**Hand-over after the customer visit: swing-arm wall lamp**

The customer furnishes guest rooms. Guests read in a chair or in bed, and the wall boxes already fitted sit too high and too far back for a fixed lamp. They want a swing-arm wall lamp with a white drum shade that a guest can set by hand. Volume is 300 a year.

**Use**
- The shade's centre reaches at least 640 mm from the wall. The reach adjusts by at least 120 mm.
- The shade's lower edge hangs at least 220 mm below the box's centre.
- It swings at least 60° each way. With the shade level, it must not touch the wall.
- It swings with no more than 5 N at the shade and stays where it is left, even with the pivot 5° out of plumb.
- The shade tilts at least 8°.

**Size**
- Shade 300 to 400 mm across. Whole lamp no more than 559 mm high with the shade level.
- The part on the wall covers no more than 110 × 140 mm.
- Mass at most 1.8 kg, because a helper holds the lamp while it is wired.

**Loads**
- Guests hang bags on lamps: allow 60 N on the arm, about 250 mm from the wall, on top of the lamp's weight.
- Once set, the reach must hold a 50 N pull.

**Electrical**
- 120 V, permanently wired, dry rooms. One E26 A19 bulb, 60 W at most, at least 50 mm from the shade's sides.
- Live cores need a second layer of insulation from any metal a guest can touch.

**Fits to**
- 3 1/4 in round boxes (screws 69.9 mm apart) and single-gang boxes (83.3 mm). Boxes may sit up to 8° crooked.

The maker is a small metal lamp workshop that builds to order by hand. It has no moulding machines and no deep-drawing presses.

## Design

**What the overhang does**

The head (shade, holder, bulb and swivel) will weigh about 0.7 kg. With the shade 713 mm from the wall and the pivot 39 mm out, it hangs 674 mm from the pivot. With the tubes added, the overhang is about 6.5 N m at the pivot and 7.5 N m at the wall. A 60 N bag 250 mm out adds 15 N m at the wall. These figures size the pivot, the frame and the wall fixing.

**A triangle, closed by the housing**

A single 12.7 mm arm would carry the load, but it would bend. About 4.9 N m on average over 0.32 m of tube, 0.52 m from the shade, on a stiffness of 169 N m², lowers the shade by 5 mm. The extending part sags as well, so I add a brace. The arm rises 15°, and the brace runs up under it and is welded along a 76 mm lap that ends 7 mm short of the arm's mouth.

Both tubes are S355 steel, bent to a 25.4 mm radius. The arm has a 1.4 mm wall, which leaves a 9.9 mm bore as a guide. The brace has 1.6 mm, because it also carries the swing stop's torque. Each tube ends in an upright leg inside the housing, which closes the triangle.

**Reach: a telescope rather than a second hinge**

A jointed arm also changes reach, but every change moves the shade sideways, and the second hinge needs its own friction and cord passage. A tube sliding in the arm keeps the shade in line.

The slide is 9.525 mm brass tube with a 1.6 mm wall. It travels 144 mm, or 139 mm measured from the wall, and 150 mm stays in the arm at full reach. There it sees about 3 N m at the mouth, and on 68 mm³ that is 44 MPa.

A thumbscrew would dent the lacquered tube. Instead a slit acetal ferrule sits between two 15° cones, one in the lock body and one in a knurled brass nut. Half a turn frees it.

A round tube would also turn whenever the nut is loose, and twist the cord. A flat steel key, 20 × 2.1 mm, therefore stands in a keyway 1 mm deep, which leaves 0.6 mm of wall above the bore. The keyway's ends stop the travel both ways. A 10 N side push on the shade gives 4.1 N m, or 965 N on 17.9 × 0.77 mm of key flank: 70 MPa on average.

**A swing that stays put**

Two bronze bushes 119 mm apart carry the overhang with 6.5 / 0.119 = 55 N each, or about 160 N with the bag. Two disc springs squeeze the top bush between a collar and a shim with 460 N. At a friction of 0.10 to 0.15 on mean radii of 8.9 and 7.8 mm, that gives 0.8 to 1.2 N m. A pivot 5° out of plumb asks for 6.5 × sin 5° = 0.57 N m.

A cross pin in the lower leg meets two posts at 70° each way.

**Hanging it on a crooked box**

On the box's two screws alone, the upper one would take 22.5 / 0.09 = 250 N. Four wall screws at 80 × 103 mm, outside the box, take the load instead: (7.5 + 15) / 0.115 / 2, or about 100 N on each upper one. The box screws only set the bracket plumb, through arc slots that allow 10° each way. The wall screws' holes are 5.5 mm, because powder coat would leave a 5 mm hole almost no play round a 3/16 in toggle bolt.

The bracket is folded from 2 mm S355. A T-shaped hook at its top takes the pull, a foot takes the weight, and two M4 screws lock the housing down. The wires are spliced in front of the bracket, and the splices are pushed back into the box through a 44.5 mm window with a nylon bushing.

**A cord that feeds 144 mm**

One sheathed three-core cord, 5 mm across, runs unbroken to the holder, so every tube is insulated twice from the cores. A clip in the housing and a grip in the slide's tail hold it. The slack loop between them gives up the 144 mm. A shelf with a screwed cover keeps the loop out of the swing stop.

**Shade and head**

The shade is 356 mm across and 254 mm high. A PET liner and a fabric cover are glued round two 4 mm wire rings, and fabric bindings hide the raw edges. Three wire spokes run down from the upper ring before they turn inward, so they clear the 8 mm binding.

The slide bends down 105° and drops to a ball swivel that tilts 9°. The swivel is bought, with 0.4 N m of friction and a turn stop to be agreed with its supplier.

**Making 300 a year**

- Flat steel is laser cut. Bearing seats are cut small and reamed.
- The shell is rolled from a 1.5 mm strip with one radius.
- Tubes are draw bent, which needs straight lengths for the clamp. All three use one radius.
- Collars, bushes, plug, lock body, nut and ferrule are turned. The key and its pad are milled from bar.
- The shade's wire is bent and resistance welded. Its liner and cover are cut flat, rolled and glued by hand.
- Frame and housing are powder coated separately, with bearing faces, threads and earth points masked.
- Swivel, holder, pins, shims, disc springs, nuts, screws, toggle bolts and nylon bushings are bought.

**Order of assembly**

1. Weld the housing, coat it, and press in the posts and top bush.
2. Weld arm to brace and ream the arm. Braze on plug, lock body, key pad and upper collar. Mill the key's slot through pad and arm together, then coat.
3. The frame's two legs face each other, so the housing cannot simply be threaded on. Slip the lower collar 21 mm down its leg, bring the housing on by the keyholes in its floor and shelf, and raise it 21 mm over the upper leg.
4. From the open back, fit the lower bush, shim, stop pin and shelf cover, then the springs and nuts.
5. Thread the cord, feed in the slide, fit the key, then the head, and test.
6. On site, fix the bracket, splice the wires, hang the lamp and add the shade.

**Check against the brief**

The model that follows has no cut in mass. It also leaves out the wall fixings, which are packed with the lamp. Both hold up its release: the fixings until they are tested, the mass until the customer agrees to the question below or the lamp is lighter.

- Reach: met, 574 to 713 mm, a change of 139 mm.
- Lower edge: met, 264 mm below the box's centre at full reach and more when drawn in.
- Swing: met, 70° each way. The level shade clears the wall by 44 mm at short reach, the worst case. Tilted 9° straight toward the wall, only 5 mm is left, and the slide's turning play can use that up.
- Force: met by calculation for the swing, 1.1 to 2.2 N with the pivot plumb and at most (1.2 + 0.57) / 0.535 = 3.3 N at 5° out of plumb. It holds there with 0.8 against 0.57 N m, but only while the springs give their 460 N: 0.1 mm less squeeze on each leaves about 250 N and 0.4 N m. The pivot nuts must therefore be set by a measured pull at the shade, and the loss through wear tested. Sliding the freed tube may take more, an estimated 5 to 16 N, still to be tested.
- Tilt: met, 9°.
- Size: met. Shade 356 mm, height 548 mm, housing 95 × 125 mm.
- Mass: missed, about 2.3 kg. Housing and bracket take 0.8, the frame 0.5, the slide 0.25, the head 0.7 and 1.5 m of cord about 0.06. I keep the steel for stiffness and for its welded joints. Question to the customer: may the 1.8 kg apply to what the helper holds, without bracket, shade and bulb, 0.6 + 0.5 + 0.25 + 0.1 + 0.06 = 1.51 kg? If not, 0.5 kg must come out of the steel parts; the shade will sag more, and the bag load must be worked out again.
- Bag load: to be tested. I estimate up to 250 MPa at the hook's corners against a yield of 355. The hold of wall plugs in plasterboard is also untested, and if they pull out the lamp falls on a guest. Each lamp is therefore packed with two 3/16 in metal toggle bolts, their heads no more than 9 mm across, which replace the two upper wall screws where no stud lies behind them. They must still be pull-tested in the customer's board. They need 13 mm holes in it, which the housing covers by only 1 mm at the sides, and more fitting time.
- 50 N pull: to be tested. I estimate that the ferrule holds about 110 N.
- Bulb: met, E26, 146 mm from the liner.
- Insulation: met by the sheath. The brass tube's earth runs only through the sprung swivel, so its continuity needs a test.
- Boxes: met, both pitches, 10° each way. Beside a large plastic box, one side's wall screws must go into the stud.

Other weak spots: the key's 0.1 mm of play is about 10 mm at the shade. The head should sink 6 to 8 mm at full reach, an estimate to be measured. Clip and grip close to 4.2 mm on the cord, and the clip's hold has not been pull-tested, which must be done before release.

design.py (build123d, millimetres) builds the pieces and their assembly, and ends with product, the parts list, where each made piece names the folder of its shop programs. Its other words: bodies: what moves as one, the first standing still; joins: how the copies of a body hold; joints: a tree, each at 0 in the pose drawn; after: joints that move first; holds_by: the pair that keeps a setting, or hand, or load; stops: copies that meet at the end of a range; cables: drawn only; order: each copy with the way it comes from, and how far; show: about six seconds of the product at work; stands: false if it is held, hung or bolted down; mounted: what a wall, door or bench holds; comes_out: pulls right out; yearly: how many are made in a year; spec: the ratings, loads, sizes and flows of such a product; turn: leaves its place by turning; aside: pushed off its place meanwhile. Part 1 of 2:

FILE: design.py
"""Swing-arm wall lamp: a welded tube triangle on a D-shaped housing, a telescoping brass tube, a drum shade."""
from math import cos, degrees, pi, radians, sin, tan

from build123d import *


INCH = 25.4
LOW = (Align.CENTER, Align.CENTER, Align.MIN)
HIGH = (Align.CENTER, Align.CENTER, Align.MAX)
EDGE = 0.3  # broken edges of turned pieces

# Housing: the wall is x = 0, heights count from the shell's lower rim
HOUSING_H, HOUSING_DEPTH, SHELL_T = 125, 60, 1.5
HOUSING_W, WALL_GAP = 95, 1  # the rim stands clear of the wall, so that the hook always seats
NOSE_X = HOUSING_DEPTH - HOUSING_W / 2
AXIS_X = 39
PLATE_T, WELD_GAP = 4, 0.1
SCREW_X = 14
SCREW_Y, SCREW_L = 15, 6
SHELF_Z, SHELF_COVER_T, SHELF_COVER_X, SHELL_GAP = 18, 1, 6, 1
SMALL_SCREW_D, SMALL_SCREW_L, SMALL_HOLE_D = 3, 4, 3.4  # for the shelf's cover and the key
RAIL_X, RAIL_W, RAIL_H, CATCH_H, CATCH_GAP, CATCH_LEAD, ARCH_H, ARCH_W = 10, 84, 50, 45, 36.8, 3, 35, 60
RAIL_Z = HOUSING_H - PLATE_T - RAIL_H
EAR_Y, EAR_H, EAR_CHAMFER = (RAIL_W + ARCH_W) / 4, 6, 3.5  # the earth screw and the cord clip, one on each ear of the rail
TAG_T, TAG_L, LOCK_WASHER_T = 0.8, 13, 0.8
CORD_D, CORD_GRIP = 5, 4.2  # the sheathed cord, and the bore of what squeezes it
CLIP_REACH, CLIP_W, CLIP_T = 9.5, 9.5, 1.2
CLIP_TILT = 45  # it lies against the ear's chamfer, and leads the cord to the window far under the hook

# Wall bracket
BRACKET_T, BRACKET_R, SHOULDER_Z, FOOT_L, FOOT_R, FOOT_HOLE_D = 2, 3, 108, 25, 10, 5.5
BRACKET_W, BRACKET_H, TAB_W = HOUSING_W - 2 * (SHELL_T + SHELL_GAP), 120, 15  # a tab each side of the hook takes an upper wall screw
HOOK_Z, HOOK_L, HOOK_NECK, HOOK_W = 113, 21, 36, 52  # a T-shaped hook
BOX_Z, BOX_PITCHES = 55, (69.9, 83.3)  # screws of a 3 1/4 in round and of a single-gang NEMA outlet box
BOX_SLOT_W, BOX_SLOT_ANGLE = 4.5, 10  # each way, to set the pivot plumb
ANCHOR_D, ANCHOR_Z, ANCHOR_PITCH = 5.5, 63.5, (80, 103)  # four wall screws or toggle bolts in the corners, clear of the box's cut-out, carry the lamp
ENTRY_D, ENTRY_BORE, ENTRY_HEAD_D, ENTRY_L = 44.5, 42, 47, 5.5  # the window through which the splices go back into the box
GROUND_SPOT, GROUND_TURN = (18, 83), 45

# Pivot
COLLAR_D, COLLAR_H, COLLAR_GAP = 25, 10, 1
PIVOT_BORE, SET_SCREW_L = 12.9, 6
LOWER_COLLAR_BORE = 13.2  # it slides down the powder-coated leg while the housing goes on
BUSH_D, BUSH_L, BUSH_LEAD, BUSH_PRESS, FLANGE_D, FLANGE_T = 19, 6.5, 0.6, 0.07, 22, 1.2
KEYHOLE_D, KEYHOLE_W, SHELF_HOLE_D = 19.15, 13.4, 23  # the lower leg enters from the back, and its bush shuts it in
SHIM_D, SHIM_BORE, SHIM_T = 19, 13, 1  # DIN 988
DISC_D, DISC_BORE, DISC_T, DISC_FREE, DISC_H = 25.4, 13.5, 0.9, 1.7, 1.5  # pressed from DISC_FREE to DISC_H they give 460 N
LEG_PITCH, PIVOT_NUT_AF, PIVOT_NUT_T, LUG_REACH = INCH / 28, 16, 3, 17  # 1/2-28 UNEF
DISC_Z = HOUSING_H - BUSH_L - SHIM_T - DISC_H  # where the rims of the two disc springs meet
LUG_Z = DISC_Z - DISC_H - PIVOT_NUT_T - TAG_T
FLOOR_Z = BRACKET_T + PLATE_T
SWING = 70  # each way
PIN_D, PIN_L, POST_D, POST_L, POST_HOLE = 5, 35, 6, 12, 5.95
PIN_Z = FLOOR_Z + FLANGE_T + SHIM_T + PIN_D / 2  # the pin lies on the lower shim, so the legs cannot spread
POST_Y = (PIN_D + POST_D) / 2 / cos(radians(SWING))

# Arm and brace
TUBE_D, BEND_R = INCH / 2, INCH
TUBE_WALL, BRACE_WALL = 1.4, 1.6  # the arm's bore guides the sliding tube; the brace carries the stop's torque
TUBE_BORE, BRACE_BORE = TUBE_D - 2 * TUBE_WALL, TUBE_D - 2 * BRACE_WALL
LEG_IN, LEG_THREAD = 19, 11.5  # each leg inside the housing; the upper one is threaded
ELBOW_Z, RISE, ARM_RUN = 161, 15, 322
BRACE_DROP, BRACE_ANGLE, BRACE_RUN = 52, 57, 315
PLUG_DOME, PLUG_RIM = 0.7, 0.8
PLUG_D, PLUG_L = BRACE_BORE - 2 * WELD_GAP, 6

# Lock: lengths count from the arm's mouth
BODY_D, BODY_SHOULDER, BODY_CHAMFER = 15, 1, 0.5
SOCKET_D, SOCKET_L, BODY_BORE = TUBE_D + WELD_GAP, 2.8, 10.9
LOCK_THREAD, LOCK_PITCH, RELIEF_L, RELIEF_D, BODY_END = 14, 1, 1.6, 12.6, 8.5
NUT_D, NUT_START, KNURL_END, NECK_D, BEAD_D, BEAD_Z, NUT_END = 16, 2.3, 10.7, 13.5, 15, 15.3, 16.8
NUT_OUTSIDE = [(NUT_D - 2 * EDGE, NUT_START), (NUT_D, NUT_START + EDGE), (NUT_D, KNURL_END), (NECK_D, KNURL_END + (NUT_D - NECK_D) / 2),
               (NECK_D, BEAD_Z - (BEAD_D - NECK_D) / 2), (BEAD_D, BEAD_Z), (BEAD_D, NUT_END - BODY_CHAMFER), (BEAD_D - 2 * BODY_CHAMFER, NUT_END)]
NUT_RELIEF_D, CONE_Z, CONE_D, SEAT_D, CONE_ANGLE, NUT_BORE = 14.2, 10, 12.6, 11.9, 15, 10
FERRULE_D, FERRULE_NOSE_D, FERRULE_TAIL_D, FERRULE_TAIL, SLIT_W = 12.4, 10.8, 10.6, 6, 1
FERRULE_BORE = 9.45  # the slit ring springs open over the sliding tube

# Telescope: lengths count along the arm from its elbow
SLIDE_D = INCH * 3 / 8
SLIDE_WALL = 1.6  # it stays closed under the keyway
SLIDE_BORE = SLIDE_D - 2 * SLIDE_WALL
SLIDE_RUN, SLIDE_DROP = 626, 273
TRAVEL = 72  # each way from mid reach
SLIDE_START = 100
KEY_RUN, KEY_L, KEY_W, KEY_GAP, KEY_FIT = 184, 20, 2.1, 0.1, 0.05  # a flat key, through a slot in the arm's far side
KEY_SLOT_L, KEY_SLOT_W = KEY_L + KEY_FIT, KEY_W + KEY_FIT
KEYWAY_W, KEYWAY_DEPTH = KEY_W + KEY_GAP, 1  # it stays inside arm and lock at full reach
KEYWAY_L = KEY_L + 2 * TRAVEL  # its ends stop the telescope
KEYWAY_Y = SLIDE_D / 2 - KEYWAY_DEPTH
PAD_L, PAD_W, PAD_R, PAD_RIM, PAD_TOP = 28, 10, 2, 4.5, TUBE_D / 2 + 5  # the key's pad; rim and top count from the arm's axis
KEY_TIP = KEYWAY_Y + KEY_GAP
KEY_SCREW_SPOTS = [(side * KEY_L / 4, 8.5) for side in (-1, 1)]  # in the pad's upper side
GUARD_HEAD, GUARD_L, GUARD_WALL = 1.5, 6, 0.6

# Swivel: heights count from the ball's centre
SWIVEL_D, SWIVEL_TOP, SWIVEL_CHAMFER, LIP_ANGLE, LIP_SEAM = 13, 15, 0.7, 34, 0.2
SLIDE_SCREWED, SWIVEL_MOUTH = 9.5, 1  # the tube's thread is rolled, and lies wholly inside the swivel
BALL_D, BALL_TOP, CUP_D, CUP_TOP, TILT, TURN = 11.1, 4, 11.2, 4.7, 9, 165
STEM_D, STEM_NECK_D, STEM_NECK_Z, STEM_SHOULDER_Z = 12.5, 8, -5, -6.5
STEM_L, STEM_BORE = 23, 6
IP_D, IP_PITCH, IP_DEPTH = 10.1, INCH / 27, 11.5  # 1/8-27 NPSM, the straight 1/8 IP lamp thread
NIPPLE_L, NIPPLE_BORE, LOCKNUT_AF, LOCKNUT_T, CAP_THREAD = 22.2, 7, 14, 3, 9

# Lamp holder: depths count from the top of its cap
E26_D, E26_PITCH, E26_DEPTH = 26.4, INCH / 7, 24  # E26 screw
HOLDER_SHOULDER, HOLDER_L, SKIRT_D, SKIRT_PITCH, RETAINER_H = 40, 66, 40, 2.5, 10
SWITCH_Z, SWITCH_D, SWITCH_L, SWITCH_THROW, TERMINAL_R, TERMINAL_Z = 28, 6, 56, 6, 8, 18

# Shade: depths count from its top rim
SHADE_D, SHADE_H, SHADE_BELOW_BALL, BINDING_W = 356, 254, 9, 8
CLOTH_T, LINER_T, WIRE_D, SEAM_GAP, STRIP_W = 0.5, 0.5, 4, 0.4, 20
COVER_R = SHADE_D / 2 - CLOTH_T
LINER_R = COVER_R - CLOTH_T
RING_R = LINER_R - LINER_T - WIRE_D / 2
FOLD_R = (CLOTH_T + LINER_T + WIRE_D) / 2
RING_Z = FOLD_R + CLOTH_T
PANEL_H = SHADE_H - 2 * RING_Z
STRIP_H = SHADE_H - 2 * BINDING_W - 2
HUB_D, HUB_HOLE, HUB_T = 76, 41, 1.5
HUB_Z = STEM_L + LOCKNUT_T + HOLDER_SHOULDER - SHADE_BELOW_BALL
SPOKES, SPOKE_PHASE, SPOKE_LEG = 3, -45, 16
SPOKE_BEND_R, SPOKE_FOOT, SPOKE_KNEE = 6, 26, 44


def along_arm(run, below=0):
    """(x, z) of a point on the arm's line, or on a parallel under it."""
    rise = radians(RISE)
    return AXIS_X + run * cos(rise) + below * sin(rise), ELBOW_Z + run * sin(rise) - below * cos(rise)


def cone_z(d):
    """Where the lock nut's cone has a given diameter."""
    return CONE_Z + (CONE_D - d) / 2 / tan(radians(CONE_ANGLE))


def seat_z(d):
    """Where the lock body's cone has a given diameter."""
    return BODY_END - (SEAT_D - d) / 2 / tan(radians(CONE_ANGLE))


# Centre lines, corner to corner, as (x, z)
KNEE_Z = -BRACE_DROP - BEND_R * tan(radians(90 + BRACE_ANGLE) / 2)
LAP_RUN = ((ELBOW_Z - KNEE_Z) * cos(radians(BRACE_ANGLE)) - TUBE_D * cos(radians(BRACE_ANGLE - RISE))) / sin(radians(BRACE_ANGLE - RISE))
DROP_X, CREST_Z = along_arm(SLIDE_RUN)
BALL_Z = CREST_Z - SLIDE_DROP - SWIVEL_TOP
MOUNT_Z = SHADE_H + SHADE_BELOW_BALL - BALL_Z  # the shade's lower rim is z = 0
ARM_LINE = [(AXIS_X, HOUSING_H - LEG_IN), along_arm(0), along_arm(ARM_RUN)]
BRACE_LINE = [(AXIS_X, LEG_IN), (AXIS_X, KNEE_Z), along_arm(LAP_RUN, TUBE_D), along_arm(BRACE_RUN, TUBE_D)]
SLIDE_LINE = [along_arm(SLIDE_START), (DROP_X, CREST_Z), (DROP_X, CREST_Z - SLIDE_DROP - SLIDE_SCREWED)]
SPOKE_LINE = [(RING_R, -RING_Z - WIRE_D / 2), (RING_R, -RING_Z - SPOKE_LEG), (SPOKE_KNEE, WIRE_D / 2 - HUB_Z), (SPOKE_FOOT, WIRE_D / 2 - HUB_Z)]
BRACKET_LINE = [(FOOT_L, BRACKET_T / 2), (BRACKET_T / 2, BRACKET_T / 2), (BRACKET_T / 2, HOOK_Z), (HOOK_L, HOOK_Z)]

# Holes, as (x, y) in the plates and (y, z) in the rail
SCREW_SPOTS = [(SCREW_X, side * SCREW_Y) for side in (-1, 1)]
POST_SPOTS = [(AXIS_X, side * POST_Y) for side in (-1, 1)]
EAR_SPOTS = [(side * EAR_Y, EAR_H) for side in (-1, 1)]
PLATE_INSET = SHELL_T + WELD_GAP
NOTCH_L = 7  # bottom plate and shelf stop short of the bracket and the wall screws' heads


def half_section(*points):
    """The face that is revolved into a round piece, from (diameter, z) points."""
    with BuildSketch(Plane.XZ) as section:
        Polygon(*[(d / 2, z) for d, z in points], align=None)
    return section.sketch


def d_plan(inset, back=WALL_GAP):
    """The housing's D-shaped plan."""
    r = HOUSING_W / 2 - inset
    with BuildSketch() as plan:
        with BuildLine():
            Polyline((NOSE_X, r), (back, r), (back, -r), (NOSE_X, -r))
            ThreePointArc((NOSE_X, -r), (NOSE_X + r, 0), (NOSE_X, r))
        make_face()
    return plan.sketch


def keyhole(d):
    """A hole on the pivot's axis, with a slot to the back for the lower leg."""
    with BuildSketch() as cut:
        Rectangle(AXIS_X, KEYHOLE_W, align=(Align.MIN, Align.CENTER))
        with Locations((AXIS_X, 0)):
            Circle(d / 2)
    return cut.sketch


def wall_holes():
    """The bracket's window, arc slots for the box's screws, and anchor holes, about the box's centre."""
    with BuildSketch() as holes:
        Circle(ENTRY_D / 2)
        for pitch in BOX_PITCHES:
            for middle in (90, 270):
                with BuildLine(mode=Mode.PRIVATE) as arc:
                    CenterArc((0, 0), pitch / 2, middle - BOX_SLOT_ANGLE, 2 * BOX_SLOT_ANGLE)
                SlotArc(arc.edge(), BOX_SLOT_W)
        with Locations((0, ANCHOR_Z - BOX_Z)), GridLocations(*ANCHOR_PITCH, 2, 2):
            Circle(ANCHOR_D / 2)
    return holes.sketch


def rail_outline():
    """An arch: its catches drop behind the bracket's hook, one each side of the neck, and its ears hang below them."""
    with BuildSketch() as outline:
        with BuildLine():
            Polyline((0, RAIL_H), (RAIL_W / 2, RAIL_H), (RAIL_W / 2, 0), (ARCH_W / 2 + EAR_CHAMFER, 0), (ARCH_W / 2, EAR_CHAMFER), (ARCH_W / 2, ARCH_H),
                     (CATCH_GAP / 2 + CATCH_LEAD, ARCH_H), (CATCH_GAP / 2, ARCH_H + CATCH_LEAD), (CATCH_GAP / 2, CATCH_H), (0, CATCH_H))
            mirror(about=Plane.YZ)
        make_face()
    return outline.sketch


def bent(line, radius, d, bore=0):
    """Round tube or wire, bent along a centre line."""
    with BuildPart() as stock:
        with BuildLine(Plane.XZ) as path:
            FilletPolyline(*line, radius=radius)
        start, second = (Vector(x, 0, z) for x, z in line[:2])
        with BuildSketch(Plane(start, z_dir=second - start)):
            Circle(d / 2)
            if bore:
                Circle(bore / 2, mode=Mode.SUBTRACT)
        sweep(path=path.wire())
    return stock.part


def wrap_angle(r, length=None):
    """Degrees that a strip covers; without a length it closes to its seam."""
    return degrees((length or 2 * pi * r - SEAM_GAP) / r)


def rolled(r, t, h, length=None):
    """A strip rolled to an outside radius, open toward +x."""
    arc = wrap_angle(r, length)
    with BuildPart() as strip:
        with BuildSketch(Plane.XZ.rotated((0, 0, 180 - arc / 2))):
            with Locations((r - t, 0)):
                Rectangle(t, h, align=Align.MIN)
        revolve(axis=Axis.Z, revolution_arc=arc)
    return strip.part


def make_shell():
    with BuildPart() as shell:
        extrude(d_plan(0), HOUSING_H, dir=(0, 0, 1))
        extrude(d_plan(SHELL_T), HOUSING_H, dir=(0, 0, 1), mode=Mode.SUBTRACT)
    return shell.part


def make_top_plate():
    with BuildPart() as plate:
        extrude(d_plan(PLATE_INSET), PLATE_T, dir=(0, 0, 1))
        with Locations((AXIS_X, 0)):
            Hole(BUSH_D / 2)
    return plate.part


def make_bottom_plate():  # set back in the shell by the bracket's foot
    with BuildPart() as plate:
        extrude(d_plan(PLATE_INSET, NOTCH_L), PLATE_T, dir=(0, 0, 1))
        extrude(keyhole(KEYHOLE_D), PLATE_T, mode=Mode.SUBTRACT)
        with Locations(*POST_SPOTS):
            Hole(POST_HOLE / 2)
        with Locations(*SCREW_SPOTS):
            Hole(4 / 2)  # M4
    return plate.part


def make_wire_shelf():  # with its cover it keeps the cord's slack loop out of the swing stop
    with BuildPart() as shelf:
        extrude(d_plan(PLATE_INSET, NOTCH_L), SHELL_T, dir=(0, 0, 1))
        extrude(keyhole(SHELF_HOLE_D), SHELL_T, mode=Mode.SUBTRACT)
        with Locations(*SCREW_SPOTS):
            Hole(SMALL_SCREW_D / 2)  # M3
    return shelf.part


def make_shelf_cover():  # shuts the shelf's keyhole once the lower leg is in: one smooth floor under the cord's loop
    with BuildPart() as cover:
        extrude(d_plan(SHELL_T + SHELL_GAP, SHELF_COVER_X), SHELF_COVER_T, dir=(0, 0, 1))
        with Locations(*SCREW_SPOTS):
            Hole(SMALL_HOLE_D / 2)
    return cover.part


def make_hanger_rail():
    with BuildPart() as rail:
        extrude(rail_outline(), PLATE_T, dir=(0, 0, 1))
        with Locations(*EAR_SPOTS):
            Hole(4 / 2)  # M4
    return rail.part


def make_wall_bracket():
    with BuildPart() as bracket:
        with BuildLine(Plane.XZ) as path:
            FilletPolyline(*BRACKET_LINE, radius=BRACKET_R + BRACKET_T / 2)
        with BuildSketch(Plane.YZ.offset(FOOT_L)):
            Rectangle(BRACKET_W, BRACKET_T, align=(Align.CENTER, Align.MIN))
        sweep(path=path.wire())
        fillet(bracket.edges().filter_by(Axis.Z).group_by(Axis.X)[-1], FOOT_R)  # the foot clears the shell's curve
        for width, reach in ((HOOK_NECK, RAIL_X + PLATE_T), (HOOK_W, HOOK_L)):  # the hook's neck, then its head
            with BuildSketch(Plane.YZ):
                with Locations(*[(side * BRACKET_W / 2, SHOULDER_Z) for side in (-1, 1)]):
                    Rectangle(BRACKET_W - width, HOUSING_H, align=(Align.CENTER, Align.MIN))
            extrude(amount=reach, mode=Mode.SUBTRACT)
        with Locations(*[(BRACKET_T / 2, side * (BRACKET_W - TAB_W) / 2, SHOULDER_Z) for side in (-1, 1)]):
            Box(BRACKET_T, TAB_W, BRACKET_H - SHOULDER_Z, align=LOW)
        with BuildSketch(Plane.YZ):
            with Locations((0, BOX_Z)):
                add(wall_holes())
            with Locations(GROUND_SPOT):
                Circle(4 / 2)  # M4
        extrude(amount=BRACKET_T, mode=Mode.SUBTRACT)
        with Locations(*SCREW_SPOTS):
            Cylinder(FOOT_HOLE_D / 2, BRACKET_T, align=LOW, mode=Mode.SUBTRACT)
    return bracket.part


def make_pivot_bush():  # both ends are thrust faces
    seat = BUSH_D + BUSH_PRESS
    with BuildPart() as bush:
        revolve(half_section((PIVOT_BORE + 2 * EDGE, -FLANGE_T), (FLANGE_D, -FLANGE_T), (FLANGE_D, 0), (seat, 0), (seat, BUSH_L - BUSH_LEAD),
                             (seat - 2 * EDGE, BUSH_L), (PIVOT_BORE, BUSH_L), (PIVOT_BORE, EDGE - FLANGE_T)), Axis.Z)
    return bush.part


def make_upper_collar():
    with BuildPart() as collar:
        Cylinder(COLLAR_D / 2, COLLAR_H, align=LOW)
        Hole(PIVOT_BORE / 2)
        chamfer(collar.edges().filter_by(GeomType.CIRCLE), EDGE)
    return collar.part


def make_lower_collar():
    with BuildPart() as collar:
        Cylinder(COLLAR_D / 2, COLLAR_H, align=LOW)
        Hole(LOWER_COLLAR_BORE / 2)
        chamfer(collar.edges().filter_by(GeomType.CIRCLE), EDGE)
        with Locations(Location((0, 0, COLLAR_H / 2), (-90, 0, 0))):
            Cylinder(5 / 2, COLLAR_D, align=LOW, mode=Mode.SUBTRACT)  # M5 for the set screw
    return collar.part


def make_upper_arm():
    with BuildPart() as arm:
        add(bent(ARM_LINE, BEND_R, TUBE_D, TUBE_BORE))
        with BuildSketch(Plane.XZ):  # for the key
            with Locations(along_arm(KEY_RUN)):
                SlotOverall(KEY_SLOT_L, KEY_SLOT_W, rotation=RISE)
        extrude(amount=-TUBE_D, mode=Mode.SUBTRACT)
    return arm.part


def make_key_pad():  # brazed on as a plain block, then slotted with the arm and tapped; x is the arm's axis
    with BuildPart() as pad:
        with BuildSketch(Plane.XZ.offset(-PAD_TOP)):
            RectangleRounded(PAD_L, PAD_W, PAD_R)
            SlotOverall(KEY_SLOT_L, KEY_SLOT_W, mode=Mode.SUBTRACT)
        extrude(amount=PAD_TOP - PAD_RIM)
        Cylinder(SOCKET_D / 2, PAD_L, rotation=(0, 90, 0), mode=Mode.SUBTRACT)
        with Locations(*KEY_SCREW_SPOTS):
            Cylinder(SMALL_SCREW_D / 2, PAD_W, align=LOW, mode=Mode.SUBTRACT)  # M3
    return pad.part


def make_key():  # set flush with its pad, it stands just clear of the keyway's floor
    with BuildPart() as key:
        with BuildSketch(Plane.XZ.offset(-PAD_TOP)):
            SlotOverall(KEY_L, KEY_W)
        extrude(amount=PAD_TOP - KEY_TIP)
    return key.part


def make_brace():
    with BuildPart() as brace:
        add(bent(BRACE_LINE, BEND_R, TUBE_D, BRACE_BORE))
        with Locations((AXIS_X, 0, PIN_Z)):
            Cylinder(PIN_D / 2, PIN_L, rotation=(0, 90, 0), mode=Mode.SUBTRACT)  # for the stop pin
    return brace.part

def make_brace_plug():
    with BuildPart() as plug:
        with BuildSketch(Plane.XZ):
            with BuildLine():
                Polyline((0, PLUG_RIM + PLUG_DOME), (0, -PLUG_L), (PLUG_D / 2 - EDGE, -PLUG_L), (PLUG_D / 2, EDGE - PLUG_L),
                         (PLUG_D / 2, 0), (TUBE_D / 2, 0), (TUBE_D / 2, PLUG_RIM))
                TangentArc((0, PLUG_RIM + PLUG_DOME), (TUBE_D / 2, PLUG_RIM), tangent=(1, 0))
            make_face()
        revolve(axis=Axis.Z)
    return plug.part


def make_lock_body():
    thread_z, c = BODY_SHOULDER + RELIEF_L, BODY_CHAMFER
    with BuildPart() as body:
        revolve(half_section((SOCKET_D, -SOCKET_L), (BODY_D - 2 * c, -SOCKET_L), (BODY_D, c - SOCKET_L), (BODY_D, BODY_SHOULDER),
                             (RELIEF_D, BODY_SHOULDER), (RELIEF_D, thread_z), (LOCK_THREAD, thread_z), (LOCK_THREAD, BODY_END - c),
                             (LOCK_THREAD - 2 * c, BODY_END), (SEAT_D, BODY_END), (BODY_BORE, seat_z(BODY_BORE)), (BODY_BORE, 0), (SOCKET_D, 0)), Axis.Z)
    return body.part

def make_lock_nut():
    relief_z = CONE_Z - RELIEF_L
    with BuildPart() as nut:  # the band at NUT_D is knurled
        revolve(half_section((LOCK_THREAD, NUT_START), *NUT_OUTSIDE, (NUT_BORE, NUT_END), (NUT_BORE, cone_z(NUT_BORE)), (CONE_D, CONE_Z),
                             (NUT_RELIEF_D, CONE_Z), (NUT_RELIEF_D, relief_z), (LOCK_THREAD, relief_z)), Axis.Z)
    return nut.part


def make_ferrule():  # a slit double cone: nut and body both close it on the tube, and its tail is the tube's front guide
    tail, nose = BODY_END - FERRULE_TAIL, cone_z(FERRULE_NOSE_D)
    with BuildPart() as ferrule:
        revolve(half_section((FERRULE_BORE, tail), (FERRULE_TAIL_D, tail), (FERRULE_TAIL_D, seat_z(FERRULE_TAIL_D)), (FERRULE_D, seat_z(FERRULE_D)),
                             (FERRULE_D, cone_z(FERRULE_D)), (FERRULE_NOSE_D, nose), (FERRULE_BORE, nose)), Axis.Z)
        Box(SLIT_W, FERRULE_D, NUT_END, align=(Align.CENTER, Align.MIN, Align.MIN), mode=Mode.SUBTRACT)
    return ferrule.part


def make_sliding_tube():
    with BuildPart() as tube:
        add(bent(SLIDE_LINE, BEND_R, SLIDE_D, SLIDE_BORE))
        with BuildSketch(Plane.XY.offset(SLIDE_LINE[-1][1])):  # the rolled thread
            with Locations((DROP_X, 0)):
                Circle(IP_D / 2)
                Circle(SLIDE_BORE / 2, mode=Mode.SUBTRACT)
        extrude(amount=SLIDE_SCREWED)
        with BuildSketch(Plane.XZ.offset(-KEYWAY_Y)):
            with Locations(along_arm(KEY_RUN)):
                SlotOverall(KEYWAY_L, KEYWAY_W, rotation=RISE)
        extrude(amount=-SLIDE_D, mode=Mode.SUBTRACT)
    return tube.part


def make_hub():
    with BuildPart() as hub:
        Cylinder(HUB_D / 2, HUB_T, align=LOW)
        Hole(HUB_HOLE / 2)
    return hub.part


def make_spoke():
    return bent(SPOKE_LINE, SPOKE_BEND_R, WIRE_D)


def make_wire_ring():  # butt welded
    with BuildPart() as ring:
        Torus(RING_R, WIRE_D / 2)
    return ring.part


def make_liner():
    return rolled(LINER_R, LINER_T, PANEL_H)


def make_seam_strip():
    return rolled(LINER_R - LINER_T, LINER_T, STRIP_H, STRIP_W)


def make_cover():
    return rolled(COVER_R, CLOTH_T, PANEL_H)


def make_binding():
    """Fabric tape, glued outside the cover and tucked over the wire ring; z = 0 is the ring's plane."""
    fold_x, r = COVER_R - FOLD_R, FOLD_R + CLOTH_T / 2
    with BuildPart() as binding:
        with BuildSketch(Plane.XZ):
            with BuildLine():
                Line((fold_x + r, RING_Z - BINDING_W), (fold_x + r, 0))
                ThreePointArc((fold_x + r, 0), (fold_x, r), (fold_x - r, 0))
                Line((fold_x - r, 0), (fold_x - r, RING_Z - BINDING_W))
            trace(line_width=CLOTH_T)
        revolve(axis=Axis.Z)
    return binding.part


# Bought parts
def make_swivel_body():
    floor = SWIVEL_TOP - SLIDE_SCREWED
    with BuildPart() as body:
        revolve(half_section((CUP_D, 0), (SWIVEL_D, 0), (SWIVEL_D - 2 * LIP_SEAM, LIP_SEAM), (SWIVEL_D, 2 * LIP_SEAM),
                             (SWIVEL_D, SWIVEL_TOP - SWIVEL_CHAMFER), (SWIVEL_D - 2 * SWIVEL_CHAMFER, SWIVEL_TOP), (IP_D + EDGE, SWIVEL_TOP),
                             (IP_D + EDGE, SWIVEL_TOP - SWIVEL_MOUTH), (IP_D, SWIVEL_TOP - SWIVEL_MOUTH), (IP_D, floor),
                             (NIPPLE_BORE, floor), (NIPPLE_BORE, CUP_TOP), (CUP_D, CUP_TOP)), Axis.Z)
        with BuildSketch(Plane.XZ):  # the lip, rolled over the ball
            with BuildLine():
                CenterArc((0, 0), (SWIVEL_D + CUP_D) / 4, 0, -LIP_ANGLE)
            trace(line_width=(SWIVEL_D - CUP_D) / 2)
        revolve(axis=Axis.Z)
    return body.part


def make_ball_stem():
    with BuildPart() as stem:
        Sphere(BALL_D / 2)
        split(bisect_by=Plane.XY.offset(BALL_TOP), keep=Keep.BOTTOM)
        revolve(half_section((0, 0), (STEM_NECK_D, 0), (STEM_NECK_D, STEM_NECK_Z), (STEM_D, STEM_SHOULDER_Z), (STEM_D, EDGE - STEM_L),
                             (STEM_D - 2 * EDGE, -STEM_L), (0, -STEM_L)), Axis.Z)
        with Locations((0, 0, -STEM_L)):
            Cylinder(IP_D / 2, IP_DEPTH, align=LOW, mode=Mode.SUBTRACT)
        with Locations((0, 0, BALL_TOP)):
            CounterSinkHole(STEM_BORE / 2, STEM_BORE / 2 + EDGE, counter_sink_angle=90)
    return stem.part


def make_screw(d, length, head_d, head_h, rim):
    """Button or pan head screw."""
    with BuildPart() as screw:
        with BuildSketch(Plane.XZ):
            with BuildLine():
                Polyline((0.4 * d, head_h), (0, head_h), (0, -length), (d / 2, -length), (d / 2, 0), (head_d / 2, 0), (head_d / 2, rim))
                RadiusArc((0.4 * d, head_h), (head_d / 2, rim), 0.6 * head_d)
            make_face()
        revolve(axis=Axis.Z)
        with BuildSketch(Plane.XY.offset(head_h)):
            RegularPolygon(0.31 * d, 6, major_radius=False)
        extrude(amount=-0.6 * head_h, mode=Mode.SUBTRACT)
    return screw.part


def make_set_screw(d, length):
    with BuildPart() as screw:
        Cylinder(d / 2, length, align=HIGH)
        chamfer(screw.edges().sort_by(Axis.Z)[0], 0.12 * d)
        with BuildSketch():
            RegularPolygon(d / 4, 6, major_radius=False)
        extrude(amount=-0.46 * d, mode=Mode.SUBTRACT)
    return screw.part


def make_disc_spring():
    """As fitted, standing on its rim."""
    with BuildPart() as disc:
        revolve(half_section((DISC_D, 0), (DISC_D, DISC_T), (DISC_BORE, DISC_H), (DISC_BORE, DISC_H - DISC_T)), Axis.Z)
    return disc.part


def make_pin(d, length):
    with BuildPart() as pin:
        Cylinder(d / 2, length, align=LOW)
        chamfer(pin.edges().filter_by(GeomType.CIRCLE), d / 10)
    return pin.part


def make_ring(d, bore, h):
    """Washer or nipple."""
    with BuildPart() as ring:
        Cylinder(d / 2, h, align=LOW)
        Hole(bore / 2)
    return ring.part


def make_bushing(head_d, head_h, d, length, bore):
    """Nylon push-in bushing; its head lies under z = 0."""
    with BuildPart() as bushing:
        Cylinder(head_d / 2, head_h, align=HIGH)
        Cylinder(d / 2, length, align=LOW)
        Hole(bore / 2)
    return bushing.part


def make_snap_bushing():
    """Its head lies under z = 0; four fingers with barbs catch behind the bracket."""
    with BuildPart() as bushing:
        revolve(half_section((ENTRY_BORE, -1.6), (ENTRY_HEAD_D, -1.6), (ENTRY_HEAD_D, 0), (ENTRY_D - 0.2, 0), (ENTRY_D - 0.2, BRACKET_T),
                             (ENTRY_D + 0.8, BRACKET_T), (ENTRY_D - 1, ENTRY_L), (ENTRY_BORE, ENTRY_L)), Axis.Z)
        with PolarLocations(0, 2, 45, 180):
            Box(2 * ENTRY_D, 2, ENTRY_L, align=LOW, mode=Mode.SUBTRACT)
    return bushing.part


def make_cable_clip():
    """Nylon P-clip, its loop along y."""
    with BuildPart() as clip:
        with BuildSketch(Plane.XZ):
            with Locations((-CLIP_REACH, 0)):
                Rectangle(CLIP_REACH + CLIP_W / 2, 2 * CLIP_T, align=Align.MIN)
            with Locations((-CLIP_REACH, CLIP_T + CORD_GRIP / 2)):
                Circle(CLIP_T + CORD_GRIP / 2)
                Circle(CORD_GRIP / 2, mode=Mode.SUBTRACT)
        extrude(amount=CLIP_W / 2, both=True)
        Hole(2.15)
    return clip.part


def make_earth_tag(d, bore, reach):
    with BuildPart() as tag:
        Cylinder(d / 2, TAG_T, align=LOW)
        Box(4, reach, TAG_T, align=(Align.CENTER, Align.MAX, Align.MIN))
        Hole(bore / 2)
    return tag.part


def make_thin_nut(across_flats, d, h):
    with BuildPart() as nut:
        with BuildSketch():
            RegularPolygon(across_flats / 2, 6, major_radius=False)
            Circle(d / 2, mode=Mode.SUBTRACT)
        extrude(amount=h)
    return nut.part


def make_lamp_holder():
    floor = E26_DEPTH - HOLDER_L
    with BuildPart() as holder:
        revolve(half_section((IP_D, 0), (16, 0), (16, -5), (30, -8), (38, -16), (38, 3 - HOLDER_SHOULDER), (46, 3 - HOLDER_SHOULDER),
                             (46, -HOLDER_SHOULDER), (SKIRT_D, -HOLDER_SHOULDER), (SKIRT_D, -HOLDER_L), (E26_D, -HOLDER_L), (E26_D, floor),
                             (0, floor), (0, -TERMINAL_Z), (24, -TERMINAL_Z), (24, -11), (IP_D, -CAP_THREAD)), Axis.Z)
        with Locations((0, 0, -SWITCH_Z)):
            Cylinder(SWITCH_D / 2 + 0.1, SKIRT_D, rotation=(0, 90, 0), mode=Mode.SUBTRACT)
    return holder.part


def make_retaining_ring():
    with BuildPart() as ring:
        Cylinder(28.5, 2.5, align=HIGH)
        Cylinder(23.5, RETAINER_H, align=HIGH)
        Hole(SKIRT_D / 2)
    return ring.part


def make_bulb():
    """A19: 60 across and 110 long, hanging from its centre contact."""
    with BuildPart() as bulb:
        with BuildSketch(Plane.XZ):
            with BuildLine():
                Polyline((0, -110), (0, 0), (5, 0), (E26_D / 2, -6), (E26_D / 2, -27), (15, -36))
                Spline((15, -36), (30, -80), tangents=((0.1, -1), (0, -1)))
                RadiusArc((30, -80), (0, -110), 30)
            make_face()
        revolve(axis=Axis.Z)
    return bulb.part


def at(x, y, z, turn=(0, 0, 0)):
    """A place measured from the wall and the housing's lower rim."""
    return Location((x, y, MOUNT_Z + z), turn)


def on_arm(run, below=0):
    """A place on the arm's line, with z outward along it."""
    x, z = along_arm(run, below)
    return at(x, 0, z, (0, 90 - RISE, 0))


def on_wall(x, y, z):
    """A place with z out of the wall and y upward."""
    return at(x, y, z, (90, 90, 0))


FLIP = (180, 0, 0)
HOME = at(0, 0, 0)
MOUTH = on_arm(ARM_RUN)
BALL = at(DROP_X, 0, BALL_Z)
HOLDER = BALL * Pos(0, 0, -STEM_L - LOCKNUT_T)
SHADE = BALL * Pos(0, 0, -SHADE_BELOW_BALL)
SEAM = Rot(0, 0, 105)  # at the back
LOWER_COLLAR = at(AXIS_X, 0, -COLLAR_GAP - COLLAR_H)
FAR_SIDE = (-90, 0, 0)
KEY = on_arm(KEY_RUN) * Rot(0, -90, 0)
EAR_Z = RAIL_Z + EAR_H
CLIP = on_wall(RAIL_X - 2 * CLIP_T, -EAR_Y, EAR_Z) * Rot(0, 0, 180 - CLIP_TILT)
EARTH_SEATS = [on_wall(RAIL_X, EAR_Y, EAR_Z) * Rot(0, 180, 0),
               on_wall(BRACKET_T, *GROUND_SPOT) * Rot(0, 0, GROUND_TURN)]  # on housing and bracket, masked from the paint
RIMS = [SHADE * SEAM * Pos(0, 0, -RING_Z), SHADE * SEAM * Location((0, 0, RING_Z - SHADE_H), FLIP)]

if __name__ == "__main__":
    bush, post, shim, disc = make_pivot_bush(), make_pin(POST_D, POST_L), make_ring(SHIM_D, SHIM_BORE, SHIM_T), make_disc_spring()
    screw, tag, lock_washer = make_screw(4, SCREW_L, 7.6, 2.2, 0.4), make_earth_tag(8, 4.3, TAG_L), make_ring(8, 4.3, LOCK_WASHER_T)
    pivot_nut, key_screw = make_thin_nut(PIVOT_NUT_AF, TUBE_D, PIVOT_NUT_T), make_set_screw(SMALL_SCREW_D, SMALL_SCREW_L)
    shelf_screw = make_screw(SMALL_SCREW_D, SMALL_SCREW_L, 5.7, 1.65, 0.25)
    spoke, wire_ring, binding = make_spoke(), make_wire_ring(), make_binding()
    assembly = Compound(children=[
        HOME * make_shell(),  # Shell-1
        at(0, 0, HOUSING_H - PLATE_T) * make_top_plate(),  # Top plate-1
        at(0, 0, BRACKET_T) * make_bottom_plate(),  # Bottom plate-1
        at(0, 0, SHELF_Z) * make_wire_shelf(),  # Wire shelf-1
        at(0, 0, SHELF_Z + SHELL_T) * make_shelf_cover(),  # Shelf cover-1
        *[at(x, y, SHELF_Z + SHELL_T + SHELF_COVER_T) * shelf_screw for x, y in SCREW_SPOTS],  # Shelf screw
        on_wall(RAIL_X, 0, RAIL_Z) * make_hanger_rail(),  # Hanger rail-1
        HOME * make_wall_bracket(),  # Wall bracket-1
        *[at(x, y, 0, FLIP) * screw for x, y in SCREW_SPOTS],  # Housing screw
        on_wall(0, 0, BOX_Z) * make_snap_bushing(),  # Entry bushing-1
        CLIP * make_cable_clip(),  # Cord clip-1
        CLIP * Rot(*FLIP) * screw,  # Clip screw-1
        *[seat * tag for seat in EARTH_SEATS],  # Earth tag
        *[seat * Pos(0, 0, TAG_T) * lock_washer for seat in EARTH_SEATS],  # Lock washer
        *[seat * Pos(0, 0, TAG_T + LOCK_WASHER_T) * screw for seat in EARTH_SEATS],  # Earth screw
        at(AXIS_X, 0, HOUSING_H, FLIP) * bush,  # Pivot bush-1
        at(AXIS_X, 0, FLOOR_Z, FLIP) * bush,  # Pivot bush-2
        *[at(x, y, BRACKET_T) * post for x, y in POST_SPOTS],  # Stop post
        *[at(AXIS_X, 0, z) * shim for z in (DISC_Z + DISC_H, FLOOR_Z + FLANGE_T)],  # Shim
        *[at(AXIS_X, 0, DISC_Z, turn) * disc for turn in ((0, 0, 0), FLIP)],  # Disc spring
        *[at(AXIS_X, 0, z) * pivot_nut for z in (LUG_Z + TAG_T, LUG_Z - PIVOT_NUT_T)],  # Pivot nut
        at(AXIS_X, 0, LUG_Z, (0, 0, 180)) * make_earth_tag(SHIM_D, SHIM_BORE, LUG_REACH),  # Earth lug-1
        at(AXIS_X, 0, HOUSING_H + FLANGE_T) * make_upper_collar(),  # Upper collar-1
        LOWER_COLLAR * make_lower_collar(),  # Lower collar-1
        LOWER_COLLAR * Location((0, TUBE_D / 2 + SET_SCREW_L, COLLAR_H / 2), FAR_SIDE) * make_set_screw(5, SET_SCREW_L),  # Set screw-1
        HOME * make_upper_arm(),  # Upper arm-1
        HOME * make_brace(),  # Brace-1
        on_arm(BRACE_RUN, TUBE_D) * make_brace_plug(),  # Brace plug-1
        at(AXIS_X - PIN_L / 2, 0, PIN_Z, (0, 90, 0)) * make_pin(PIN_D, PIN_L),  # Stop pin-1
        at(AXIS_X, 0, HOUSING_H - LEG_IN) * make_bushing(TUBE_D, GUARD_HEAD, TUBE_BORE, GUARD_L, TUBE_BORE - 2 * GUARD_WALL),  # Arm wire guard-1
        KEY * make_key_pad(),  # Key pad-1
        KEY * make_key(),  # Key-1
        *[KEY * Pos(x, y, KEY_W / 2 + SMALL_SCREW_L) * key_screw for x, y in KEY_SCREW_SPOTS],  # Key screw
        MOUTH * make_lock_body(),  # Lock body-1
        MOUTH * make_ferrule(),  # Ferrule-1
        MOUTH * make_lock_nut(),  # Lock nut-1
        HOME * make_sliding_tube(),  # Sliding tube-1
        on_arm(SLIDE_START) * make_bushing(SLIDE_D, GUARD_HEAD, SLIDE_BORE, GUARD_L, CORD_GRIP),  # Cord grip-1
        BALL * make_swivel_body(),  # Swivel body-1
        BALL * make_ball_stem(),  # Ball stem-1
        HOLDER * Pos(0, 0, -CAP_THREAD) * make_ring(IP_D, NIPPLE_BORE, NIPPLE_L),  # Nipple-1
        HOLDER * make_thin_nut(LOCKNUT_AF, IP_D, LOCKNUT_T),  # Locknut-1
        HOLDER * make_lamp_holder(),  # Lamp holder-1
        HOLDER * Location((-(SWITCH_L + SWITCH_THROW) / 2, 0, -SWITCH_Z), (0, 90, 0)) * make_pin(SWITCH_D, SWITCH_L),  # Switch bar-1
        HOLDER * Pos(0, 0, -HOLDER_SHOULDER - HUB_T) * make_retaining_ring(),  # Retaining ring-1
        HOLDER * Pos(0, 0, E26_DEPTH - HOLDER_L) * make_bulb(),  # Bulb-1
        SHADE * Pos(0, 0, -HUB_Z - HUB_T) * make_hub(),  # Hub-1
        *[SHADE * Rot(0, 0, SPOKE_PHASE + k * 360 / SPOKES) * spoke for k in range(SPOKES)],  # Spoke
        *[place * wire_ring for place in RIMS],  # Wire ring

        SHADE * SEAM * Pos(0, 0, RING_Z - SHADE_H) * make_liner(),  # Liner-1
        SHADE * SEAM * Location((0, 0, -(SHADE_H + STRIP_H) / 2), (0, 0, 180)) * make_seam_strip(),  # Seam strip-1
        SHADE * SEAM * Pos(0, 0, RING_Z - SHADE_H) * make_cover(),  # Cover-1
        *[place * binding for place in RIMS],  # Binding
    ])

UP, DOWN, FRONT, BACK, FAR, NEAR = [0, 0, 1], [0, 0, -1], [1, 0, 0], [-1, 0, 0], [0, 1, 0], [0, -1, 0]
OUT = [cos(radians(RISE)), 0, sin(radians(RISE))]
IN, ACROSS = [-v for v in OUT], [-OUT[2], 0, OUT[0]]
BLACK, WHITE = "#1d1d1f paint", "white paint"
LEAD_D, CORE_D, BUNDLE_R = 2.2, 1.6, 1
CLIP_WAY, GROUND_WAY = [0, -sin(radians(CLIP_TILT)), -cos(radians(CLIP_TILT))], [0, -sin(radians(GROUND_TURN)), cos(radians(GROUND_TURN))]
CAP_Z = BALL_Z - STEM_L - LOCKNUT_T
# Runs in the housing, as (x, y, z, heading)
CORD_TAIL = [(0, 13, BOX_Z - 2, FRONT), (18, 7, 69, [0, -0.6, 0.8])]
SLACK_LOOP = [(17, -42, 44, [0.5, 0, -0.9]), (47, -24, 24, [0.6, 0.8, 0]), (55, 3, 33, [0, 0.7, 0.7]), (50, 12, 56, [-0.3, 0, 1])]
BRACKET_EARTH = [(0, 16, BOX_Z + 4, FRONT), (9, 24, 59, FAR), (5, 31, 66, UP)]

HOUSING_EARTH = [(0, 10, BOX_Z - 10, FRONT), (13, 23, 46, FAR)]
ARM_EARTH = [(19, 34, 44, FRONT), (31, 28, 75, UP)]  # 100 long between its terminals, it hangs slack at both swing stops


def spot(place):
    return list(place.position)


def made(name, material, finish, **more):
    return {name: {"folder": name.lower().replace(" ", "_"), "material": material, "finish": finish, **more}}


def thread(male, d, pitch, start, end):
    return {"male": male, "d": d, "pitch": pitch, "from": start, "to": end}


def z_thread(male, d, pitch, start, end):
    return thread(male, d, pitch, [0, 0, start], [0, 0, end])


def put(copies, way, travel):
    return {"put": copies.split(", "), "from": way, "travel": travel}


def from_back(copy, rise):
    """In through the housing's open back, and over the end of a leg."""
    return {"put": [copy], "path": [[0, 0, rise], [-60, 0, 0]]}


def way_points(body, *points):
    return [[body, spot(at(x, y, z)), heading] for x, y, z, heading in points]


def round_bend(x, z, heading, turn):
    """Points along a tube's bend, which turns clockwise from a heading at the corner (x, z)."""
    h, setback = radians(heading), BEND_R * tan(radians(turn) / 2)
    centre_x, centre_z = x - setback * cos(h) + BEND_R * sin(h), z - setback * sin(h) - BEND_R * cos(h)
    angles = [radians(heading - turn * k / 3) for k in range(4)]
    return [(centre_x - BEND_R * sin(a), 0, centre_z + BEND_R * cos(a), [cos(a), 0, sin(a)]) for a in angles]


def earth_lead(*through):
    return {"d": LEAD_D, "finish": "green plastic", "through": list(through)}


def tag_end(seat, heading=UP):
    return ["housing", spot(seat * Pos(0, -TAG_L, TAG_T / 2)), heading]


def core(pole, finish):
    """One core of the cord, from the end of its sheath to a terminal in the holder's cap."""
    turned = HOLDER * Rot(0, 0, 120 * pole)
    return {"d": CORE_D, "finish": finish,
            "through": [["head", spot(turned * Pos(r, 0, -z)), DOWN] for r, z in ((BUNDLE_R, CAP_THREAD), (TERMINAL_R, TERMINAL_Z))]}


CORD = [*way_points("housing", *CORD_TAIL),
        *[["housing", spot(CLIP * Pos(-CLIP_REACH, side * CLIP_W / 2, CLIP_T + CORD_GRIP / 2)), CLIP_WAY] for side in (-1, 1)],
        *way_points("housing", *SLACK_LOOP),
        *way_points("arm", (AXIS_X, 0, HOUSING_H - LEG_IN - GUARD_HEAD, UP), *round_bend(*ARM_LINE[1], 90, 90 - RISE)),
        ["slide", spot(on_arm(SLIDE_START - GUARD_HEAD)), OUT],
        *way_points("slide", *round_bend(*SLIDE_LINE[1], RISE, 90 + RISE), (DROP_X, 0, BALL_Z + SWIVEL_TOP, DOWN)),
        *way_points("head", (DROP_X, 0, CAP_Z, DOWN), (DROP_X, 0, CAP_Z - CAP_THREAD, DOWN))]
SWIVEL_NAME = "brass friction ball swivel for lamps, 1/8 IP female at both ends, spring loaded to 0.4 N m, with turn stop"
HOLDER_NAME = "E26 lamp holder with push-through switch and earthed metal entry, phenolic, 250 V 660 W"
SLIDE_TIP = SLIDE_LINE[-1]
SPOKE_COPIES = [f"Spoke-{k + 1}" for k in range(SPOKES)]

product = {
    "name": "Swing-arm wall lamp",
    "yearly": 300,
    "pieces": {
        **made("Shell", "steel DC01", BLACK),
        **made("Top plate", "structural steel S355", BLACK),
        **made("Bottom plate", "structural steel S355", BLACK),
        **made("Wire shelf", "steel DC01", BLACK),
        **made("Shelf cover", "PC V0", "black plastic"),
        **made("Hanger rail", "structural steel S355", BLACK),
        **made("Wall bracket", "structural steel S355", BLACK),
        **made("Pivot bush", "phosphor bronze", "bronze"),
        **made("Upper collar", "mild steel S235", BLACK),
        **made("Lower collar", "mild steel S235", BLACK),
        **made("Upper arm", "structural steel S355", BLACK),
        **made("Key pad", "mild steel S235", BLACK),
        **made("Key", "steel C45", "blackened steel"),
        **made("Brace", "structural steel S355", BLACK),
        **made("Brace plug", "mild steel S235", BLACK),
        **made("Lock body", "mild steel S235", BLACK, threads=[z_thread(True, LOCK_THREAD, LOCK_PITCH, BODY_END, BODY_SHOULDER + RELIEF_L)]),
        **made("Lock nut", "brass C360", BLACK, threads=[z_thread(False, LOCK_THREAD, LOCK_PITCH, NUT_START, CONE_Z - RELIEF_L)]),
        **made("Ferrule", "acetal (POM)", "black plastic", flexible=True),
        **made("Sliding tube", "brass C260", "brass",
               threads=[thread(True, IP_D, IP_PITCH, [DROP_X, 0, SLIDE_TIP[1]], [DROP_X, 0, SLIDE_TIP[1] + SLIDE_SCREWED])]),
        **made("Hub", "steel DC01", WHITE),
        **made("Spoke", "mild steel S235", WHITE),
        **made("Wire ring", "mild steel S235", WHITE),
        **made("Liner", "PET", "white plastic"),
        **made("Seam strip", "PET", "white plastic"),
        **made("Cover", "fabric", "#f6ebe2 fabric"),
        **made("Binding", "fabric", "#e6d6cc fabric"),
        "Housing screw": {"bought": f"ISO7380 M4x{SCREW_L}", "finish": "blackened steel"},
        "Clip screw": {"bought": f"ISO7380 M4x{SCREW_L}"},
        "Cord clip": {"bought": f"nylon P-clip, cable clamp, closing to {CORD_GRIP} mm", "material": "PA6", "finish": "black plastic"},
        "Earth screw": {"bought": f"ISO7380 M4x{SCREW_L}"},
        "Lock washer": {"bought": "serrated lock washer DIN 6798 M4", "material": "spring steel", "finish": "zinc steel"},
        "Set screw": {"bought": "ISO4026 M5x6", "finish": "blackened steel"},
        "Stop post": {"bought": f"ISO2338 {POST_D}x{POST_L}"},
        "Stop pin": {"bought": f"coiled spring pin ISO 8750 {PIN_D} x {PIN_L}", "material": "spring steel", "finish": "blackened steel"},
        "Shim": {"bought": f"shim washer DIN 988 {SHIM_BORE} x {SHIM_D} x {SHIM_T}", "material": "spring steel", "finish": "blackened steel"},
        "Disc spring": {"bought": f"disc spring (Belleville washer) {DISC_D} x {DISC_BORE} x {DISC_T}, free height {DISC_FREE}",
                        "material": "spring steel", "finish": "blackened steel"},
        "Pivot nut": {"bought": "thin panel nut 1/2-28 UNEF", "material": "mild steel S235", "finish": "zinc steel",
                      "threads": [z_thread(False, TUBE_D, LEG_PITCH, 0, PIVOT_NUT_T)]},
        "Earth lug": {"bought": "ring terminal (solder lug washer) for a 1/2 in thread", "material": "brass C260", "finish": "tin"},
        "Key screw": {"bought": f"ISO4026 M{SMALL_SCREW_D}x{SMALL_SCREW_L}", "finish": "blackened steel"},
        "Shelf screw": {"bought": f"ISO7380 M{SMALL_SCREW_D}x{SMALL_SCREW_L}"},
        "Entry bushing": {"bought": f"short nylon snap bushing (grommet) for a {ENTRY_D} mm hole", "material": "PA6", "finish": "black plastic"},
        "Arm wire guard": {"bought": "nylon push-in wire bushing for 1/2 in tube", "material": "PA6", "finish": "black plastic"},
        "Cord grip": {"bought": "nylon push-in strain relief bushing (cord grip) for 3/8 in tube", "material": "PA6", "finish": "black plastic"},
        "Earth tag": {"bought": "crimp ring terminal M4", "material": "brass C260", "finish": "tin"},
        "Swivel body": {"bought": SWIVEL_NAME, "material": "brass C260", "finish": "brass",
                        "threads": [z_thread(False, IP_D, IP_PITCH, SWIVEL_TOP - SWIVEL_MOUTH, SWIVEL_TOP - SLIDE_SCREWED)]},
        "Ball stem": {"bought": SWIVEL_NAME, "material": "brass C360", "finish": "brass",
                      "threads": [z_thread(False, IP_D, IP_PITCH, -STEM_L, IP_DEPTH - STEM_L)]},
        "Nipple": {"bought": "lamp nipple 1/8 IP x 7/8 in", "material": "mild steel S235", "finish": "zinc steel",
                   "threads": [z_thread(True, IP_D, IP_PITCH, 0, NIPPLE_L)]},
        "Locknut": {"bought": "lamp locknut 1/8 IP", "material": "mild steel S235", "finish": "zinc steel",
                    "threads": [z_thread(False, IP_D, IP_PITCH, 0, LOCKNUT_T)]},
        "Lamp holder": {"bought": HOLDER_NAME, "material": "bakelite", "finish": "white plastic", "grams": 55,
                        "threads": [z_thread(False, IP_D, IP_PITCH, 0, -CAP_THREAD), z_thread(True, SKIRT_D, SKIRT_PITCH, -HOLDER_L, -HOLDER_SHOULDER),
                                    z_thread(False, E26_D, E26_PITCH, -HOLDER_L, E26_DEPTH - HOLDER_L)]},
        "Switch bar": {"bought": HOLDER_NAME, "material": "bakelite", "finish": "black plastic", "grams": 2},
        "Retaining ring": {"bought": "shade ring for a threaded E26 holder", "material": "bakelite", "finish": "white plastic", "grams": 9,
                           "threads": [z_thread(False, SKIRT_D, SKIRT_PITCH, 0, -RETAINER_H)]},
        "Bulb": {"bought": "A19 E26 bulb 120 V 60 W", "material": "glass", "finish": "white glass", "grams": 30,
                 "threads": [z_thread(True, E26_D, E26_PITCH, -6, -27)]},
    },
    "bodies": {
        "housing": ["Shell-1"],
        "arm": ["Upper arm-1", "Brace-1", "Brace plug-1", "Upper collar-1", "Lower collar-1", "Set screw-1", "Stop pin-1", "Shim-1", "Shim-2",
                "Disc spring-1", "Disc spring-2", "Pivot nut-1", "Pivot nut-2", "Earth lug-1", "Arm wire guard-1", "Key screw-1", "Key screw-2",
                "Key pad-1", "Key-1", "Lock body-1", "Ferrule-1"],
        "nut": ["Lock nut-1"],
        "slide": ["Sliding tube-1", "Cord grip-1", "Swivel body-1"],
        "head": ["Ball stem-1", "Nipple-1", "Locknut-1", "Lamp holder-1", "Retaining ring-1", "Bulb-1", "Hub-1", *SPOKE_COPIES,
                 "Wire ring-1", "Wire ring-2", "Liner-1", "Seam strip-1", "Cover-1", "Binding-1", "Binding-2"],
        "switch bar": ["Switch bar-1"],
    },
    "joins": [
        *[[plate, "Shell-1", "weld"] for plate in ("Top plate-1", "Bottom plate-1", "Wire shelf-1")],  # TIG; the top seam is ground flush
        ["Hanger rail-1", "Top plate-1", "weld"],  # TIG fillet on the wall side, above the hook
        ["Brace-1", "Upper arm-1", "weld"],  # TIG, both sides of the lap; the beads are not drawn
        # Silver brazed by torch, after the lap is welded
        *[[piece, "Upper arm-1", "solder"] for piece in ("Lock body-1", "Upper collar-1", "Key pad-1")], ["Brace plug-1", "Brace-1", "solder"],
        *[[spoke, other, "weld"] for spoke in SPOKE_COPIES for other in ("Hub-1", "Wire ring-1")],  # resistance welds
        ["Pivot bush-1", "Top plate-1", "press"],
        *[[f"Stop post-{k}", "Bottom plate-1", "press"] for k in (1, 2)],
        ["Stop pin-1", "Brace-1", "press"],
        ["Entry bushing-1", "Wall bracket-1", "snap"],
        # Screwed, with thread lock
        ["Swivel body-1", "Sliding tube-1", "glue"], ["Set screw-1", "Lower collar-1", "glue"], *[[f"Key screw-{k}", "Key pad-1", "glue"] for k in (1, 2)],
        ["Arm wire guard-1", "Upper arm-1", "press"], ["Cord grip-1", "Sliding tube-1", "press"],
        *[[other, "Liner-1", "glue"] for other in ("Wire ring-1", "Wire ring-2", "Seam strip-1", "Cover-1")],
        *[[f"Binding-{k}", other, "glue"] for k in (1, 2) for other in ("Cover-1", f"Wire ring-{k}")],
    ],
